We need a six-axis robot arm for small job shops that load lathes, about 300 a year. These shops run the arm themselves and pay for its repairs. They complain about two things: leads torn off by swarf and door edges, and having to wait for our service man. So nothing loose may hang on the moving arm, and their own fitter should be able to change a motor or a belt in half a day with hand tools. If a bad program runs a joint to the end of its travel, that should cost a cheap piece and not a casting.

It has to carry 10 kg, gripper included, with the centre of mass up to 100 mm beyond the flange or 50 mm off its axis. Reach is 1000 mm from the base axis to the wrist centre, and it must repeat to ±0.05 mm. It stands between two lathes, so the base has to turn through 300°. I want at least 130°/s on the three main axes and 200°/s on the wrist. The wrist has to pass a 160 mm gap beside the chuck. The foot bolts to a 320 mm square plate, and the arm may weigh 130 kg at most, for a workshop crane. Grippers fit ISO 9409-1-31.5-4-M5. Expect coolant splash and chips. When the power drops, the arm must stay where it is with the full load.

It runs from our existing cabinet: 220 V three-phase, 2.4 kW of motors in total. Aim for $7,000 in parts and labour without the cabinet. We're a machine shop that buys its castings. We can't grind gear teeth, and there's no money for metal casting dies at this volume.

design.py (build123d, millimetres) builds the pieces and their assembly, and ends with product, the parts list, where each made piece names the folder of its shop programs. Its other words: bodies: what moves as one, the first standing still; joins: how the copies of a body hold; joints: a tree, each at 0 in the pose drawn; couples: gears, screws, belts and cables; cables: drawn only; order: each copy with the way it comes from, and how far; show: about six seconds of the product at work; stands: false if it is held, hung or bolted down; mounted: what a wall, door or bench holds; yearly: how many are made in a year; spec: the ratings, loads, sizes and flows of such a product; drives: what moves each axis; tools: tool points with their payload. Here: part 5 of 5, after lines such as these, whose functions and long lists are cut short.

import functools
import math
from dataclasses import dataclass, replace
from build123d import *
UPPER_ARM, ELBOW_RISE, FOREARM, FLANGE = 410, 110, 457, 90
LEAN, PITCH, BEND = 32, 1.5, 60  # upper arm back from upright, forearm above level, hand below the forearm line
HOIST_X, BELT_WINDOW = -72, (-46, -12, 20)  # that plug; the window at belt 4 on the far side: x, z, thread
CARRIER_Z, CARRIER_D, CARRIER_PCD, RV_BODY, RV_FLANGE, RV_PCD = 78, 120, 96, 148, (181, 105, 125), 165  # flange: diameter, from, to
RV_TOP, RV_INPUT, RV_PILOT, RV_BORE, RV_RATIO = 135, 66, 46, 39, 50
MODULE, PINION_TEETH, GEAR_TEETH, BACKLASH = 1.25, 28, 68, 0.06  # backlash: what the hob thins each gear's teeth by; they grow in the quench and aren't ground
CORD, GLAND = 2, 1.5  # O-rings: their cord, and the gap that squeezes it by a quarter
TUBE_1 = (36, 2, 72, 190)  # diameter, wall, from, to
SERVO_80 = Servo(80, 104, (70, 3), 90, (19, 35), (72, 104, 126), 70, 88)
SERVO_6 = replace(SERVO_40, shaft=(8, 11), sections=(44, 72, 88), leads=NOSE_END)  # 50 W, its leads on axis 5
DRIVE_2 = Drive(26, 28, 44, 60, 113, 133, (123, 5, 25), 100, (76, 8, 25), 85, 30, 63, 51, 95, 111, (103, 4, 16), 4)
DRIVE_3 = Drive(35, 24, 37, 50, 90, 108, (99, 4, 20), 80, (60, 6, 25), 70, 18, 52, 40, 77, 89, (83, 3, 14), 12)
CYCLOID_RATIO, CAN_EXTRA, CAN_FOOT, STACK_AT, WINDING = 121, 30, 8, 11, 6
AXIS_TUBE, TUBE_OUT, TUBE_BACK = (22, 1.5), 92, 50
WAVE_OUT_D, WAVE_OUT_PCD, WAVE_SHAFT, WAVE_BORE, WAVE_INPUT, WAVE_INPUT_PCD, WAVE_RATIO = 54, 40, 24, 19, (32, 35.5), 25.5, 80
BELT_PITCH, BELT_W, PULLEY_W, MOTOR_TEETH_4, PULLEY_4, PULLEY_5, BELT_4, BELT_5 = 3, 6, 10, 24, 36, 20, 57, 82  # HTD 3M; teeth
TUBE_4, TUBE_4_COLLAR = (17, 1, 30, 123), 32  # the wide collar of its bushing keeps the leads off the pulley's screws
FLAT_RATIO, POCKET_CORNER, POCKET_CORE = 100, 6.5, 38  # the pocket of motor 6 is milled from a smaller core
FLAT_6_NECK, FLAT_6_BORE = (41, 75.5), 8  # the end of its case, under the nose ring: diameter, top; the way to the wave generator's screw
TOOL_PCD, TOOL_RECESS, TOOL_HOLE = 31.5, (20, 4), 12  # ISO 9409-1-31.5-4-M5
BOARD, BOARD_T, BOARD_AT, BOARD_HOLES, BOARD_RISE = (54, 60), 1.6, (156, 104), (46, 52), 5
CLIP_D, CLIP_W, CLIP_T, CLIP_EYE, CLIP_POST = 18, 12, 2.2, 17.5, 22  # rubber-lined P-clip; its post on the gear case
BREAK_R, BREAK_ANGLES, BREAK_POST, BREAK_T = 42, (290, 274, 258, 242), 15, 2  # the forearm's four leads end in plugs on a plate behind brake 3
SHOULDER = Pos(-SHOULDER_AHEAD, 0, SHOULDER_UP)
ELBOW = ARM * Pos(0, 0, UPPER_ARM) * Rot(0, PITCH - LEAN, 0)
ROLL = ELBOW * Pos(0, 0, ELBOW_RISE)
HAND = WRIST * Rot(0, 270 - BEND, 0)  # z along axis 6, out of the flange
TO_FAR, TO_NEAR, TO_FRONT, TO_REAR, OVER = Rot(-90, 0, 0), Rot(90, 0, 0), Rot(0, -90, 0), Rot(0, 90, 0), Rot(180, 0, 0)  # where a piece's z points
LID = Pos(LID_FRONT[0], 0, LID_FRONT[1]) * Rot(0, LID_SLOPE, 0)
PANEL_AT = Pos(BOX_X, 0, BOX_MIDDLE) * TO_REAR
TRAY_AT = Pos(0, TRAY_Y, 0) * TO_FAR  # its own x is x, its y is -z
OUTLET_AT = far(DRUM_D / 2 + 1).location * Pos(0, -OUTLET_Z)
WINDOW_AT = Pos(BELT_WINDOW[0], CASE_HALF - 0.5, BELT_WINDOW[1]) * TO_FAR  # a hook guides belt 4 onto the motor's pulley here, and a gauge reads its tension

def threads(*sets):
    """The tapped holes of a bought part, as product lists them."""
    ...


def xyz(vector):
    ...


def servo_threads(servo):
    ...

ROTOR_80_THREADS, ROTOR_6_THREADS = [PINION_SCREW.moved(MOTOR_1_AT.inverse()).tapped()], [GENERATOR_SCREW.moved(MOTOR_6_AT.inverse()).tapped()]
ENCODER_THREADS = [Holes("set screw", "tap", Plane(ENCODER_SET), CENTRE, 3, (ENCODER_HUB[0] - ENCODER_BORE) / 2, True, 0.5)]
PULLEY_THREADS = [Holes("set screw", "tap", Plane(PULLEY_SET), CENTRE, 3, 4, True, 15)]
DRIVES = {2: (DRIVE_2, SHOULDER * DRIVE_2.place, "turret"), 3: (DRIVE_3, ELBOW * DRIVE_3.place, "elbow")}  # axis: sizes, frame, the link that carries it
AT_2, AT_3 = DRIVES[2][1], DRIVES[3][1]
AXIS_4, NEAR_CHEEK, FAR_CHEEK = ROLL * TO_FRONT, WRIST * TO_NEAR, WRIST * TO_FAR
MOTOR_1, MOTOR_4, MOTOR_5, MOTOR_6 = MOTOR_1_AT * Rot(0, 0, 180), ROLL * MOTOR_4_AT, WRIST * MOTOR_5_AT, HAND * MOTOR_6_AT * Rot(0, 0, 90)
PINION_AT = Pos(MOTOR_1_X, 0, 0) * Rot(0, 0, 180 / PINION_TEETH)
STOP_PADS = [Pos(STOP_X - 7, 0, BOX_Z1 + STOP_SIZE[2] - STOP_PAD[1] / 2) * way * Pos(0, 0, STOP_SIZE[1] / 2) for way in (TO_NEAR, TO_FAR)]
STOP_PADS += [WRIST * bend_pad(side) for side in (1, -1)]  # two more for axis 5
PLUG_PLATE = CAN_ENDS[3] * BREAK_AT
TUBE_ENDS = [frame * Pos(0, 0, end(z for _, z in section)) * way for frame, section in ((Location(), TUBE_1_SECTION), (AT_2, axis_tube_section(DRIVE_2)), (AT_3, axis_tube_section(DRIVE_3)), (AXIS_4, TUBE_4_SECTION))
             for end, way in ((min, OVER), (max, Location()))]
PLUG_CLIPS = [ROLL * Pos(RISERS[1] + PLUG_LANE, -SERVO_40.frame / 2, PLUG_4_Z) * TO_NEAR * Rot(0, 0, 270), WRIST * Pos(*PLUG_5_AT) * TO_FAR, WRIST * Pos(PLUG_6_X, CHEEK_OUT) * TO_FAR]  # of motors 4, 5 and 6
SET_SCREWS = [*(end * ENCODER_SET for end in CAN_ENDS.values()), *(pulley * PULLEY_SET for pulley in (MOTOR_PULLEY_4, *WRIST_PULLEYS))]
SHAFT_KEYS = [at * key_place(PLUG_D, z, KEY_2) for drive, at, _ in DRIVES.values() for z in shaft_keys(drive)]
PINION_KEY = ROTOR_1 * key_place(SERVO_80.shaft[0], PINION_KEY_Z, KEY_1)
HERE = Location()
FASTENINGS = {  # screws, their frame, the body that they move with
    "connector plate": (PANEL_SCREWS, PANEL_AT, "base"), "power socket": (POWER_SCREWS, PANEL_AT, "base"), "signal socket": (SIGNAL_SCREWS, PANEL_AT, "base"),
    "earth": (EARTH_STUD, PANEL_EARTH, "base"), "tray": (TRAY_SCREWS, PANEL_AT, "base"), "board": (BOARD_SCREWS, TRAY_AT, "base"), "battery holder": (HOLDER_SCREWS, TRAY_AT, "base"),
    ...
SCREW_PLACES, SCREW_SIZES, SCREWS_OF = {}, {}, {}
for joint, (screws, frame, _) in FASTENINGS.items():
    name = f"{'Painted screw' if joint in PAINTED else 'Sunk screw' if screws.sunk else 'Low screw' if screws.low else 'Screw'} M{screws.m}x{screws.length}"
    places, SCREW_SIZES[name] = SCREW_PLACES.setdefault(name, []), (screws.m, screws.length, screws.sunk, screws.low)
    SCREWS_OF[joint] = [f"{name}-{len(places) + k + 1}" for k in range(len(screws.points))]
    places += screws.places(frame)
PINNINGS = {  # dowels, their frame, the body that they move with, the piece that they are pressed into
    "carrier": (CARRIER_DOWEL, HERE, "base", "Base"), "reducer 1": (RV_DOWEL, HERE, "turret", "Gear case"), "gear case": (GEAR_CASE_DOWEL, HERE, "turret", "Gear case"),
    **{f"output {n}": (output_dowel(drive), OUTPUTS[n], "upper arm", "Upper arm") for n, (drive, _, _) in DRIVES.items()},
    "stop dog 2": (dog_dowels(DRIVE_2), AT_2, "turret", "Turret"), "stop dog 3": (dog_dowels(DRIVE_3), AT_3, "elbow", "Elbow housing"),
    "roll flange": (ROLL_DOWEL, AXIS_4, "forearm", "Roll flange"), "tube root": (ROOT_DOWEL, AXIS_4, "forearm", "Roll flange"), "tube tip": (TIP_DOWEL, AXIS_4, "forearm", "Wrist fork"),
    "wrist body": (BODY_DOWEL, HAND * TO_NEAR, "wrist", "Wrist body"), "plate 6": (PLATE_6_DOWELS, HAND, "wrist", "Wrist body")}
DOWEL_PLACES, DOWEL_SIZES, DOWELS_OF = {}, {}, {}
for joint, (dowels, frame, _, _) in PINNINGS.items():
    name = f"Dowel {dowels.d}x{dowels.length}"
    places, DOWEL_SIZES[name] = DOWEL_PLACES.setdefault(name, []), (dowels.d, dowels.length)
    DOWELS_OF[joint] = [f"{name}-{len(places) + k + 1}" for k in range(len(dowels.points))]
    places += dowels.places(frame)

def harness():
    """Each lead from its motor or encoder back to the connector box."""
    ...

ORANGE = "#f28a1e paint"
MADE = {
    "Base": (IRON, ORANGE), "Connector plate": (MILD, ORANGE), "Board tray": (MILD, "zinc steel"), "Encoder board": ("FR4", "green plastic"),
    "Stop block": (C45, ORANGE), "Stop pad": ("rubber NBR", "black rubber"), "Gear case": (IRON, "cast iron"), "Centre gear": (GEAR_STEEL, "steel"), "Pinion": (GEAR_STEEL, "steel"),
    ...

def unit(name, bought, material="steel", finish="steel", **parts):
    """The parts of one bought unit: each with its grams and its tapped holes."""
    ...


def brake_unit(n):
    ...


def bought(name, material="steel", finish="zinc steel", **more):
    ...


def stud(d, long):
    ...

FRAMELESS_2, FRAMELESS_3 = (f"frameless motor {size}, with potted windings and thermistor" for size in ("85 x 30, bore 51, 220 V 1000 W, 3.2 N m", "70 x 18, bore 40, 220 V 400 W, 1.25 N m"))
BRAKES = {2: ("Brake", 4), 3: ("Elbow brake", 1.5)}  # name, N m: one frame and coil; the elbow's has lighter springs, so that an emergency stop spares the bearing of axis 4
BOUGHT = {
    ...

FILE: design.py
    **unit("Motor 6", "AC servo motor 40 frame, 220 V 50 W, 0.16 N m, 3000 rpm (6000 at most), with 24 V brake and 17 bit absolute encoder", finish="black paint",
           stator=(260, *servo_threads(SERVO_6)), brake=(180,), encoder=(30,), rotor=(90, *ROTOR_6_THREADS)),
    **unit("Motor 2", FRAMELESS_2, stator=(560,), rotor=(220,)), **unit("Motor 2", FRAMELESS_2, "copper", "copper", windings=(110,)),
    **unit("Motor 3", FRAMELESS_3, stator=(230,), rotor=(125,)), **unit("Motor 3", FRAMELESS_3, "copper", "copper", windings=(65,)),
    **brake_unit(2), **brake_unit(3),
    **unit("Encoder", "hollow multi-turn absolute encoder, 17 bit, 5 V, bore 30", "aluminium", "dark grey plastic", _=(35,), ring=(25, *ENCODER_THREADS)),
    **unit("Shaft bearing", "sealed ball bearing 6807, 35 x 47 x 7", inner_ring=(11,), outer_ring=(18,)),
    "Stub bearing inner ring": {"bought": "BEARING 6805"}, "Stub bearing outer ring": {"bought": "BEARING 6805"},
    **{f"O-ring {n}": {"bought": f"ORING {d - 2 * GLAND:g}x{CORD}"} for n, d in ((1, RV_BODY), (2, DRIVE_2.body_d), (3, DRIVE_3.body_d))},
    "Motor O-ring": {"bought": f"ORING {SERVO_80.pilot[0] - 2 * CORD}x{CORD}"},
    "Wave washer": bought("wave spring washer for a 47 mm bearing, 42 x 46.6, 60 N at 1 high", "spring steel", "blackened steel", grams=1),
    "Lip seal": bought("rotary shaft seal 45 x 62 x 8, type A, nbr", "rubber NBR", "black rubber", grams=20),
    "Grease nipple": bought("cone grease fitting M6, 7 across flats, 16 long", threads=stud(6, 5.5)),
    "Pinion key": bought("parallel key DIN6885 A 6 x 6 x 25, steel C45", finish="steel"), "Shaft key": bought("parallel key DIN6885 A 3 x 3 x 10, steel C45", finish="steel"),
    "Clip post": bought(f"aluminium round spacer M5 x {CLIP_POST}, plain, outside 10", "aluminium", "aluminium"),
    "Cable bushing": bought("nylon snap bushing 16 x 18, grip 23, as cable grommet", "PA6", "black plastic"),
    **{name: bought(f"nylon push-on insulating bushing for a {d} mm tube{more}", "PA6", "white plastic")
       for name, d, more in (("Large bushing", TUBE_1[0], ""), ("Tube bushing", AXIS_TUBE[0], ""), ("Collar bushing", TUBE_4[0], f", with a collar of {TUBE_4_COLLAR}"))},
    "Board spacer": bought(f"aluminium round spacer M3 x {BOARD_RISE}, plain, outside 6", "aluminium", "aluminium"),
    "Plug plate spacer": bought(f"aluminium round spacer M4 x {BREAK_POST}, plain, outside 8", "aluminium", "aluminium"),
    "Window plug": bought("blanking plug M20 x 1.5, nylon, with sealing lip and hexagon socket", "PA6", ORANGE, threads=stud(BELT_WINDOW[2], 6)),
    "Port plug": {"bought": "ISO4026 M8x8", "finish": ORANGE},  # set with thread sealant
    "Sealing cap": bought(f"solid rubber plug for a bore of {FLAT_6_BORE}, 4 long, nbr", "rubber NBR", "black rubber"),
    "Cable clip": bought("cushioned loop clamp for an 18 mm bundle, 12 wide, eye M5", grams=11),
    "Wrist clip": bought("nylon loop clamp for a 10 mm bundle, 8 wide, eye M3", "PA6", "black plastic"),
    "Plug clip": bought("nylon twin clip for 9.5 mm connector housings, 8 wide, with adhesive foot, 105 C", "PA6", "black plastic"),
    **{f"{lead} {plug}": bought(f"{kind} connector pair, 6 poles and screen, crimp contacts, keyed and latched, {rating}", "PA6", colour, grams=4)
       for lead, rating, colour in (("Power", "250 V 5 A", "black plastic"), ("Encoder", "30 V 1 A", "white plastic")) for plug, kind in (("plug", "in-line"), ("panel plug", "snap-in panel"))},
    "Motor pulley 4": bought(f"timing pulley HTD 3M, {MOTOR_TEETH_4} teeth, 6 wide, no flanges, D bore 8", "aluminium", "aluminium", threads=threads(*PULLEY_THREADS)),
    "Reducer pulley 4": bought("timing pulley HTD 3M, 36 teeth, 6 wide, bore 19, pilot 32, six holes", "aluminium", "aluminium"),
    "Motor pulley 5": bought("timing pulley HTD 3M, 20 teeth, 6 wide, D bore 8", "aluminium", "aluminium", threads=threads(*PULLEY_THREADS)),
    "Reducer pulley 5": bought("timing pulley HTD 3M, 20 teeth, 6 wide, no flanges, D bore 8", "aluminium", "aluminium", threads=threads(*PULLEY_THREADS)),
    **{f"Belt {n}": bought(f"timing belt round-tooth 3 mm, 6 wide, endless, {teeth * BELT_PITCH} long, {teeth} teeth", "rubber", "black rubber", flexible=True) for n, teeth in ((4, BELT_4), (5, BELT_5))},
    "Power socket": bought("heavy-duty connector 10B, bulkhead housing, 42 pins and earth, 250 V 10 A", "aluminium", "grey paint", grams=160),
    "Signal socket": bought("circular connector M23, flange socket, 17 pins", "brass", "nickel", grams=55),
    "Earth lug": bought("tubular cable lug M5, 2.5 mm2", "copper", "tin"), "Earth nut": {"bought": "ISO4032 M5"},
    "Earth washer": bought("serrated lock washer DIN 6798 A, M5, 5.3 x 10", "spring steel"),
    "Battery holder": bought("battery holder 1 x AA, with fixing ear and leads", "PP", "black plastic"),
    "Backup cell": bought("primary lithium cell ER14505, AA, 3.6 V 2.4 Ah, not charged", finish="#5b3f99 plastic", grams=19),
    "Set screw": {"bought": "ISO4026 M3x4"},
    "Pinion lock washer": bought("wedge-locking washer pair M6, 6.5 x 10.8 x 1.8, DIN 25201-4", "hardened steel"),
    **{name: bought(f"hardened dowel pin {d} m6 x {long}, steel, ISO 8734", "hardened steel, 60 HRC", "ground steel") for name, (d, long) in DOWEL_SIZES.items()},
    **{name: bought(f"low head socket cap screw DIN 7984 M{m}x{long}, 10.9", finish="blackened steel", threads=stud(m, long)) if low
       else {"bought": f"{'ISO10642' if sunk else 'ISO4762'} M{m}x{long}", "finish": ORANGE if "Painted" in name else "blackened steel"} for name, (m, long, sunk, low) in SCREW_SIZES.items()}}


def copies(*names, k=1):
    return [name if "-" in name[-3:] or name[0] == "@" else f"{name}-{k}" for name in names]


def both(*names, k=1):
    return copies(*names, k=k) + copies(*names, k=k + 1)


def servo(name, k=1):
    """The parts of a servo motor that stand still."""
    return copies(f"{name} stator", f"{name} brake", f"{name} encoder", k=k)


def drive_still(n, axis):
    return copies(f"Reducer {n} case", f"O-ring {n}", f"{axis} motor housing", f"Motor {n} stator", f"Motor {n} windings", f"{axis} stop dog", BRAKES[n][0]) + copies("Shaft bearing outer ring", "Wave washer", "Encoder", k=n - 1)


def drive_rotor(n, axis):
    return copies(f"Reducer {n} input", f"{axis} rotor shaft", f"Motor {n} rotor", f"Shaft key-{2 * n - 3}", f"Shaft key-{2 * n - 2}", f"{BRAKES[n][0]} disc") + copies("Shaft bearing inner ring", "Encoder ring", "Set screw", k=n - 1)


PANEL_PLUGS = both("Power panel plug", "Encoder panel plug")
BUSHINGS = both("Large bushing") + both("Tube bushing") + both("Tube bushing", k=3) + both("Collar bushing")  # at the ends of tubes 1 to 4
BODIES = {
    "base": copies("Base"),
    "turret": copies("Reducer 1 case", "O-ring 1", "Motor O-ring", "Gear case", "Lip seal", "Grease nipple", "Cable clip-2", "Clip post", "Turret", "Turret lid", "Port plug-5", "Port plug-6", "Shoulder cap")
    + copies("Turret lid gasket", "Shoulder cap gasket") + servo("Motor 1") + drive_still(2, "Shoulder"),
    "upper arm": copies("Upper arm", "Reducer 2 output", "Reducer 3 output", "Cable tube 2", "Cable tube 3", "Shoulder hub cover", "Elbow hub cover", "Cable clip-3", "Cable clip-4")
    + copies("Shoulder hub gasket", "Elbow hub gasket", "Earth washer-3", "Earth lug-3") + both("Shoulder buffer", "Elbow buffer") + both("Grease nipple", "Port plug", k=2) + both("Tube bushing") + both("Tube bushing", k=3),
    "elbow": copies("Elbow housing", "Elbow cap", "Elbow lid", "Motor plate 4", "Belt 4", "Reducer 4 case", "Plug clip-1", "Power plug-1", "Encoder plug-1") + servo("Wrist motor", 1) + drive_still(3, "Elbow")
    + copies("Elbow cap gasket", "Elbow lid gasket", "Window plug", "Port plug-4", "Plug plate") + both("Plug plate spacer") + PANEL_PLUGS,
    "forearm": copies("Reducer 4 output", "Roll flange", "Cable tube 4", "Forearm tube", "Wrist fork", "Wrist cover-1", "Wrist cover-2", "Motor plate 5", "Belt 5", "Reducer 5 case", "Wrist stub", "Cable bushing", "Stub bearing inner ring")
    + servo("Wrist motor", 2) + copies("Wrist clip", "Plug clip-2", "Plug clip-3", "Power plug-2", "Encoder plug-2", "Power plug-3", "Encoder plug-3") + both("Collar bushing", "Wrist cover gasket") + both("Stop pad", k=3),
    "wrist": copies("Wrist body", "Wrist cap", "Wrist cap gasket", "Reducer 5 output", "Stub bearing outer ring", "Motor plate 6", "Reducer 6 case") + servo("Motor 6"),
    "flange": copies("Reducer 6 output", "Sealing cap", "Nose ring", "Tool flange"),
    "gear 1": copies("Reducer 1 input", "Centre gear"), "rotor 1": copies("Motor 1 rotor", "Pinion key", "Pinion", "End washer", "Pinion lock washer"),
    "rotor 2": drive_rotor(2, "Shoulder"), "rotor 3": drive_rotor(3, "Elbow"),
    "input 4": copies("Reducer 4 input", "Reducer pulley 4"), "rotor 4": copies("Wrist motor rotor-1", "Motor pulley 4", "Set screw-3"),
    "input 5": copies("Reducer 5 input", "Reducer pulley 5-1", "Set screw-4"), "rotor 5": copies("Wrist motor rotor-2", "Motor pulley 5-1", "Set screw-5"),
    "rotor 6": copies("Motor 6 rotor", "Reducer 6 input")}
for joint, (_, _, body) in FASTENINGS.items():
    BODIES[body] += SCREWS_OF[joint]
for joint, (_, _, body, _) in PINNINGS.items():
    BODIES[body] += DOWELS_OF[joint]


def way(frame, side=1):
    return xyz(Plane(frame).z_dir * side)


def hinge(name, link, moves, frame, limits=None):
    return {"name": name, "type": "hinge", "on": link, "moves": moves, "at": xyz(frame.position), "axis": way(frame), **({"range": limits} if limits else {})}


def put(names, frame=None, travel=0):
    """A step of the assembly: the copies come along the frame's z, from its far side if travel is negative."""
    names = copies(*([names] if isinstance(names, str) else names))
    return {"put": names, **({"from": way(frame, math.copysign(1, travel)), "travel": abs(travel)} if travel else {})}


def fasten(*joints):
    return [put(SCREWS_OF[joint], FASTENINGS[joint][1] * FASTENINGS[joint][0].seat.location, FASTENINGS[joint][0].length + 2) for joint in joints]


def pin(*joints):
    return [put(DOWELS_OF[joint], PINNINGS[joint][1] * PINNINGS[joint][0].plane.location, PINNINGS[joint][0].length + 2) for joint in joints]


def bush(*ends):
    return [put(BUSHINGS[k], TUBE_ENDS[k], 8) for k in ends]


def close(cover, joint, frame, travel, gasket=None):
    return [put(gasket or f"{cover} gasket", frame, travel), put(cover, frame, travel), *fasten(joint)]


def fasten_beside_tube(joint):
    """Between the forearm's flanges each screw comes in from the side."""
    screws, frame, _ = FASTENINGS[joint]
    return [{"put": [name], "path": [way(place, screws.length + 2), xyz((place.position - (frame * screws.seat.location).position) * 0.6)]} for name, place in zip(SCREWS_OF[joint], screws.places(frame))]


def group(name, frame, travel, *steps):
    return [{"group": name, "steps": list(steps)}, put("@" + name, frame, travel)]


def reducer(n, other="output"):
    return copies(f"Reducer {n} case", f"Reducer {n} {other}", f"Reducer {n} input")


def small_motor(k):
    return put(servo("Wrist motor", k) + [f"Wrist motor rotor-{k}"])


def drive_steps(n, axis):
    (drive, at, _), (brake, _), k = DRIVES[n], BRAKES[n], n - 1
    return [*group(f"drive {n}", at, 210,
                   put(reducer(n)), put(f"O-ring {n}", at, -30), put(f"Cable tube {n}", at, -80),
                   *group(f"rotor {n}", at, -140, put(f"{axis} rotor shaft"), put(f"Motor {n} rotor", at, -110),
                          put(copies("Shaft bearing inner ring", "Shaft bearing outer ring", k=k), at, -60), put(f"Shaft key-{2 * k - 1}", SHAFT_KEYS[2 * k - 2], 5), put(f"Shaft key-{2 * k}", SHAFT_KEYS[2 * k - 1], 5)),
                   *group(f"stator {n}", at, -120, put(f"{axis} motor housing"), put(f"Wave washer-{k}", at, 65), put([f"Motor {n} stator", f"Motor {n} windings"], at, 55)), *fasten(f"housing {n}"),
                   put([brake, f"{brake} disc"], at, -55), *fasten(f"brake {n}"),
                   put(copies("Encoder", "Encoder ring", k=k), at, -30), *fasten(f"encoder {n}"), put(f"Set screw-{k}", SET_SCREWS[k - 1], 6), *bush(2 * k, 2 * k + 1)),
            *pin(f"stop dog {n}"), *fasten(f"reducer {n}"), put(f"{axis} stop dog", at, 25), *fasten(f"stop dog {n}")]


def assembly_order():
    panel = [
        put("Connector plate"), put("Power socket", PANEL_AT, 25), *fasten("power socket"), put("Signal socket", PANEL_AT, 15), *fasten("signal socket"),
        put("Earth washer", PANEL_AT, -10), put("Earth lug", PANEL_AT, -10), *fasten("earth"), put("Earth nut", PANEL_AT, 12), put("Board tray", PANEL_AT, -25), *fasten("tray"),
        put([f"Board spacer-{k}" for k in range(1, 5)], TRAY_AT, 10), put("Encoder board", TRAY_AT, 10), *fasten("board"),
        put("Battery holder", TRAY_AT, 10), *fasten("battery holder"), put("Backup cell", TRAY_AT, 16)]
    column = [
        put(reducer(1, "carrier")), put("O-ring 1", HERE, 20), put("Cable tube 1", HERE, 70), put("Centre gear", HERE, 55), *fasten("centre gear"),
        *group("gear case", HERE, 70, put("Gear case"), *pin("reducer 1", "gear case"), put("Lip seal", HERE, -55)), *fasten("reducer 1"), *bush(0, 1),
        put("Motor O-ring", HERE, 10), *group("motor 1", HERE, 60, put(servo("Motor 1") + ["Motor 1 rotor"]), put("Pinion key", PINION_KEY, 8), put("Pinion", HERE, -35), put("End washer", HERE, -10),
                                               put("Pinion lock washer", HERE, -10), *fasten("pinion")),
        *fasten("motor 1"), put("Grease nipple", HERE, 10), put("Clip post", HERE, 10), put("Cable clip-2", HERE, 10), *fasten("clip 2"),
        put("Turret", HERE, 140), *fasten("gear case")]
    arm = [
        put("Upper arm"), *pin("output 2", "output 3"), put(both("Shoulder buffer", "Elbow buffer"), AT_2, -20), put(both("Grease nipple", "Port plug", k=2), AT_2, 35)]
    elbow = [
        put("Elbow housing"), put("Port plug-4", ROLL, 10), *drive_steps(3, "Elbow"),
        *group("reducer 4", AXIS_4, 70, put(reducer(4)), put("Reducer pulley 4", AXIS_4, -10), *fasten("pulley")), *fasten("reducer 4"),
        *group("roll flange", AXIS_4, 85, put("Roll flange"), *pin("roll flange", "tube root"), put("Cable tube 4", AXIS_4, -25)), *fasten("roll flange", "roll stop"), *bush(6, 7),
        {"put": ["Belt 4-1"], "in_place": "threaded"},  # hung on the reducer's pulley, and led onto the motor's plain one with a hook through the window
        *group("motor 4", AXIS_4, -125, small_motor(1), put("Motor plate 4", MOTOR_4, 20), *fasten("motor 4"), put("Motor pulley 4", MOTOR_4, 15), put("Set screw-3", SET_SCREWS[2], 15), put("Plug clip-1", PLUG_CLIPS[0], 5)),
        *fasten("plate 4"), put("Window plug", ROLL * WINDOW_AT, 10), {"put": ["Power plug-1", "Encoder plug-1"], "path": [way(ROLL, 45), way(AXIS_4, -60)]},
        put(both("Plug plate spacer"), PLUG_PLATE, 35), *group("plug plate", PLUG_PLATE, 35, put("Plug plate"), put(PANEL_PLUGS, PLUG_PLATE, -15)), *fasten("plug plate")]
    wrist = [
        put("Wrist fork"), put("Stop pad-3", STOP_PADS[2], 5), put("Stop pad-4", STOP_PADS[3], 5), *pin("tube tip"), put("Wrist body", HAND, 90), *pin("wrist body", "plate 6"), put(reducer(5), NEAR_CHEEK, 30), *fasten("reducer 5", "wrist body"),
        put("Motor plate 6", HAND, 10), put(servo("Motor 6") + ["Motor 6 rotor"], HAND, -110), *fasten("motor 6"),  # its leads run in the groove, and fall into the side hole
        *group("stub", FAR_CHEEK, 35, put("Wrist stub"), put(["Stub bearing inner ring", "Stub bearing outer ring"], FAR_CHEEK, -10)), *fasten("stub"), put("Cable bushing", FAR_CHEEK, 30),
        put(reducer(6), HAND, 20), *fasten("reducer 6", "wave generator"), put("Sealing cap", HAND, 6),
        put("Nose ring", HAND, 15), put("Tool flange", HAND, 15), *fasten("tool flange"), *close("Wrist cap", "wrist cap", HAND, -15),
        *group("motor 5", MOTOR_5, 115, small_motor(2), put("Motor plate 5", MOTOR_5, 20), *fasten("motor 5"), put("Motor pulley 5-1", MOTOR_5, 12), put("Set screw-5", SET_SCREWS[4], 8)), *fasten("plate 5"),
        put("Wrist clip", FAR_CHEEK, 10), *fasten("cover clip"), put("Plug clip-3", FAR_CHEEK, 5), {"put": ["Power plug-3", "Encoder plug-3"], "path": [way(AXIS_4, -12), way(FAR_CHEEK, 20)]},
        put("Reducer pulley 5-1", NEAR_CHEEK, 12), put("Set screw-4", SET_SCREWS[3], 8), put("Plug clip-2", AXIS_4, -20), put(["Power plug-2", "Encoder plug-2"], AXIS_4, -20),
        {"put": ["Belt 5-1"], "in_place": "threaded"}]  # hooked over the flanged pulley and slid onto the plain one
    return [
        put("Base"), *pin("carrier"), put("Port plug-1", OUTLET_AT, 10), put("Cable clip-1", HERE, -20), put("Earth washer-2", HERE, -20), put("Earth lug-2", HERE, -20), *fasten("clip 1", "base earth"),
        *group("stop", HERE, 35, put("Stop block"), put("Stop pad-1", STOP_PADS[0], 5), put("Stop pad-2", STOP_PADS[1], 5)), *fasten("stop block"),
        *group("column", HERE, 125, *column), *fasten("carrier"), put(both("Port plug", k=5), HERE, 10), *drive_steps(2, "Shoulder"), *close("Turret lid", "turret lid", LID, 15),
        *group("upper arm", AT_2, 30, *arm), *fasten("output 2"), *group("elbow", AT_3, -30, *elbow), *fasten("output 3"),
        put("Forearm tube", AXIS_4, 20), *fasten_beside_tube("tube root"), *group("wrist", AXIS_4, 15, *wrist), *fasten_beside_tube("tube tip"),
        put("Earth washer-3", AT_2, 35), put("Earth lug-3", AT_2, 35), put(["Cable clip-3", "Cable clip-4"], AT_2, 35), *fasten("arm earth", "clip 3", "clip 4"),
        put("Connector plate gasket", PANEL_AT, 10), *group("connector plate", PANEL_AT, 85, *panel), *fasten("connector plate"),
        *close("Shoulder cap", "shoulder cap", AT_2, -25), *close("Elbow cap", "elbow cap", AT_3, -20), *close("Elbow lid", "elbow lid", AXIS_4, -15),
        *close("Shoulder hub cover", "hub cover 2", AT_2, 10, "Shoulder hub gasket"), *close("Elbow hub cover", "hub cover 3", AT_3, 10, "Elbow hub gasket"),
        *close("Wrist cover-1", "near cover", NEAR_CHEEK, 30, "Wrist cover gasket-1"), *fasten("near cover end"),
        *close("Wrist cover-2", "far cover", FAR_CHEEK, 30, "Wrist cover gasket-2"), *fasten("far cover end")]


def geared(follows, n, ratio, turning="output"):
    return {"follows": follows, "drive": f"axis {n}", "ratio": ratio, "between": copies(f"Reducer {n} input", f"Reducer {n} {turning}"), "unit": True}


def driven(n, motor, k, rated, peak, speed):
    return {"joint": f"axis {n}", "by": copies(f"{motor} stator", f"{motor} rotor", k=k), "rated": rated, "peak": peak, "speed": speed, "brake": True}


def pose(*angles, seconds=1):
    return {"move": {f"axis {n + 1}": angle for n, angle in enumerate(angles)}, "seconds": seconds}


product = {
    "name": "Six-axis robot arm",
    "yearly": 300,
    "pieces": {**{name: {"folder": name.lower().replace(" ", "_"), "material": material, "finish": finish} for name, (material, finish) in MADE.items()}, **BOUGHT},
    "bodies": BODIES,
    "joins": [
        *(copies(f"Stop pad-{k}", "Stop block") + ["glue"] for k in (1, 2)), copies("Backup cell", "Battery holder") + ["snap"], copies("Lip seal", "Gear case") + ["press"],
        *(copies(f"Cable tube {n}", seat) + ["glue"] for n, seat in ((1, "Reducer 1 carrier"), (2, "Reducer 2 output"), (3, "Reducer 3 output"), (4, "Roll flange"))),  # retaining compound
        *(join for n, axis in ((2, "Shoulder"), (3, "Elbow")) for join in (
            copies(f"Motor {n} stator", f"{axis} motor housing") + ["glue"], copies(f"Motor {n} rotor", f"{axis} rotor shaft") + ["glue"],
            copies(f"Shaft bearing inner ring-{n - 1}", f"{axis} rotor shaft") + ["press"])),
        copies("Stub bearing inner ring", "Wrist stub") + ["press"], copies("Cable bushing", "Wrist stub") + ["snap"],
        *(copies(f"Plug clip-{k}", seat) + ["glue"] for k, seat in ((1, "Wrist motor brake"), (2, "Wrist fork"), (3, "Wrist fork"))),
        *(copies(f"{kind} plug", "Plug clip", k=k) + ["clamp"] for kind in ("Power", "Encoder") for k in (1, 2, 3)), *(copies(plug, "Plug plate") + ["snap"] for plug in PANEL_PLUGS),
        *(copies(bushing, f"Cable tube {k // 2 + 1}") + ["glue"] for k, bushing in enumerate(BUSHINGS)),  # flexible epoxy on a primer, since nylon swells off a press fit
        copies("Sealing cap", "Reducer 6 output") + ["press"], *(copies(pad, "Wrist fork") + ["glue"] for pad in both("Stop pad", k=3)),
        *(copies(rubber, "Upper arm") + ["glue"] for rubber in both("Shoulder buffer", "Elbow buffer")),
        *(copies(dowel, piece) + ["press"] for joint, (_, _, _, piece) in PINNINGS.items() for dowel in DOWELS_OF[joint])],
    "joints": [
        hinge("axis 1", "base", "turret", HERE, [-165, 165]),
        hinge("axis 2", "turret", "upper arm", SHOULDER * TO_FAR, [-135 - LEAN, 70 - LEAN]),
        hinge("axis 3", "upper arm", "elbow", ELBOW * TO_FAR, [LEAN - PITCH - 85, LEAN - PITCH + 85]),
        hinge("axis 4", "elbow", "forearm", AXIS_4, [-150, 150]),
        hinge("axis 5", "forearm", "wrist", FAR_CHEEK, [BEND - 135, BEND + 135]),
        hinge("axis 6", "wrist", "flange", HAND, [-360, 360]),
        hinge("gear 1", "turret", "gear 1", HERE), hinge("rotor 1", "turret", "rotor 1", PINION_AT),
        hinge("rotor 2", "turret", "rotor 2", AT_2), hinge("rotor 3", "elbow", "rotor 3", AT_3),
        hinge("input 4", "elbow", "input 4", AXIS_4), hinge("rotor 4", "elbow", "rotor 4", MOTOR_4),
        hinge("input 5", "forearm", "input 5", FAR_CHEEK), hinge("rotor 5", "forearm", "rotor 5", MOTOR_5 * OVER), hinge("rotor 6", "wrist", "rotor 6", HAND)],
    "couples": [
        geared("gear 1", 1, -RV_RATIO, "case"), {"follows": "rotor 1", "drive": "gear 1", "ratio": -GEAR_TEETH / PINION_TEETH, "between": copies("Pinion", "Centre gear")},
        geared("rotor 2", 2, CYCLOID_RATIO), geared("rotor 3", 3, -CYCLOID_RATIO, "case"),
        geared("input 4", 4, -WAVE_RATIO), {"follows": "rotor 4", "drive": "input 4", "between": copies("Motor pulley 4", "Reducer pulley 4"), "belt": "Belt 4-1"},
        geared("input 5", 5, -FLAT_RATIO), {"follows": "rotor 5", "drive": "input 5", "between": ["Motor pulley 5-1", "Reducer pulley 5-1"], "belt": "Belt 5-1"},
        geared("rotor 6", 6, -FLAT_RATIO)],
    "drives": [driven(1, "Motor 1", 1, 230, 660, 148), driven(2, "Motor 2", 1, 245, 610, 148), driven(3, "Motor 3", 1, 110, 275, 148),
               driven(4, "Wrist motor", 1, 21, 43, 222), driven(5, "Wrist motor", 2, 21, 37, 222), driven(6, "Motor 6", 1, 7.7, 19, 222)],
    # Axis 4: 0.32 N m x 120 x 0.55; axis 5: 0.32 x 100 x 0.66; axis 6: its reducer's limit. They hold 10 kg with its centre 115 mm beyond the flange, or 75 mm off its axis.
    "tools": [{"on": "Tool flange-1", "at": xyz((HAND * Pos(0, 0, FLANGE)).position), "payload_kg": 10}],
    # The cabinet holds the mains switch and fuses, the six servo drives, the 24 V supply and the safety relay; its stop button takes the drives' torque off and lets the brakes close.
    # 220 V three-phase, one current-limited drive a motor, through the power socket and leads "power 1" to "power 6"; 39 of its 42 pins of 10 A are used:
    #   motor 1: 4.2 A, 12.6 A peak; motor 2: 5.6 A, 14 A peak (two pins a phase, 0.75 mm2); motor 3: 2.6 A, 6.5 A peak;
    #   motors 4 and 5: 1.1 A, held to 1.85 A peak (0.34 mm2); motor 6: held to 0.45 A and 1.1 A peak (0.14 mm2). These limits keep each wrist reducer within its own peak.
    # 24 V, 2.2 A in all, from each drive's fused brake output, on two more cores of the same leads: brakes 1 to 3 take 0.46 A, brakes 4 to 6 take 0.26 A.
    # 5 V, 0.6 A, and six RS-485 pairs from the drives' encoder inputs, through the signal socket, a screened lead, the encoder board and leads "encoder 1" to "encoder 6".
    # 3.6 V, 0.2 mA from the backup cell, behind a diode and 100 ohms, keeps the turns counted while the cabinet is off; nothing can charge it.
    # Earth: from the power socket to a stud on the connector plate, to a screw in the base and to one in the upper arm, each over a serrated washer that bites into the metal.
    #   A core of each power lead earths its motor, and so the turret, the elbow, the forearm and the wrist body. Every screen has its own contact in every plug;
    #   those of the encoder leads meet on the board, and go on to the signal socket and through the board's metal spacers to the earthed plate.
    # On axes 2 and 3 the brake's two cores leave the power lead in the brake's channel, the thermistor goes to the encoder, and the lead has a plug under the cap; drawn as one lead
    # The harness is in two parts, which meet at the plug plate under the elbow cap: the forearm's four leads come out there for belt 4, and the elbow and wrist are wired and tested on the bench.
    #   Each part is drawn through the tubes with its contacts crimped on, and these are then pushed into their housings.
    # The leads have some 100 mm of slack in the connector box and at each plug, so that the connector plate and the motors come out; drawn at their shortest
    "cables": harness(),
    "order": assembly_order(),
    "show": [pose(0, -75, 35, 0, 8, 0, seconds=1.3), pose(0, -92, 40, 0, 20, 90, seconds=0.6), pose(0, -50, 20, 0, 0, 90, seconds=0.7),
             pose(110, -62, 10, 80, 110, -180, seconds=1.6), pose(-60, -40, 45, -80, 20, 200, seconds=1.8), pose(0, 0, 0, 0, 0, 0, seconds=1.2)],
    "spec": {"grams": 130000, "volts": 220, "watts": 2400, "mates": [["Tool flange-1", f"PCD {TOOL_PCD}"]]},
    "stands": False,
    "mounted": ["Base-1"]}
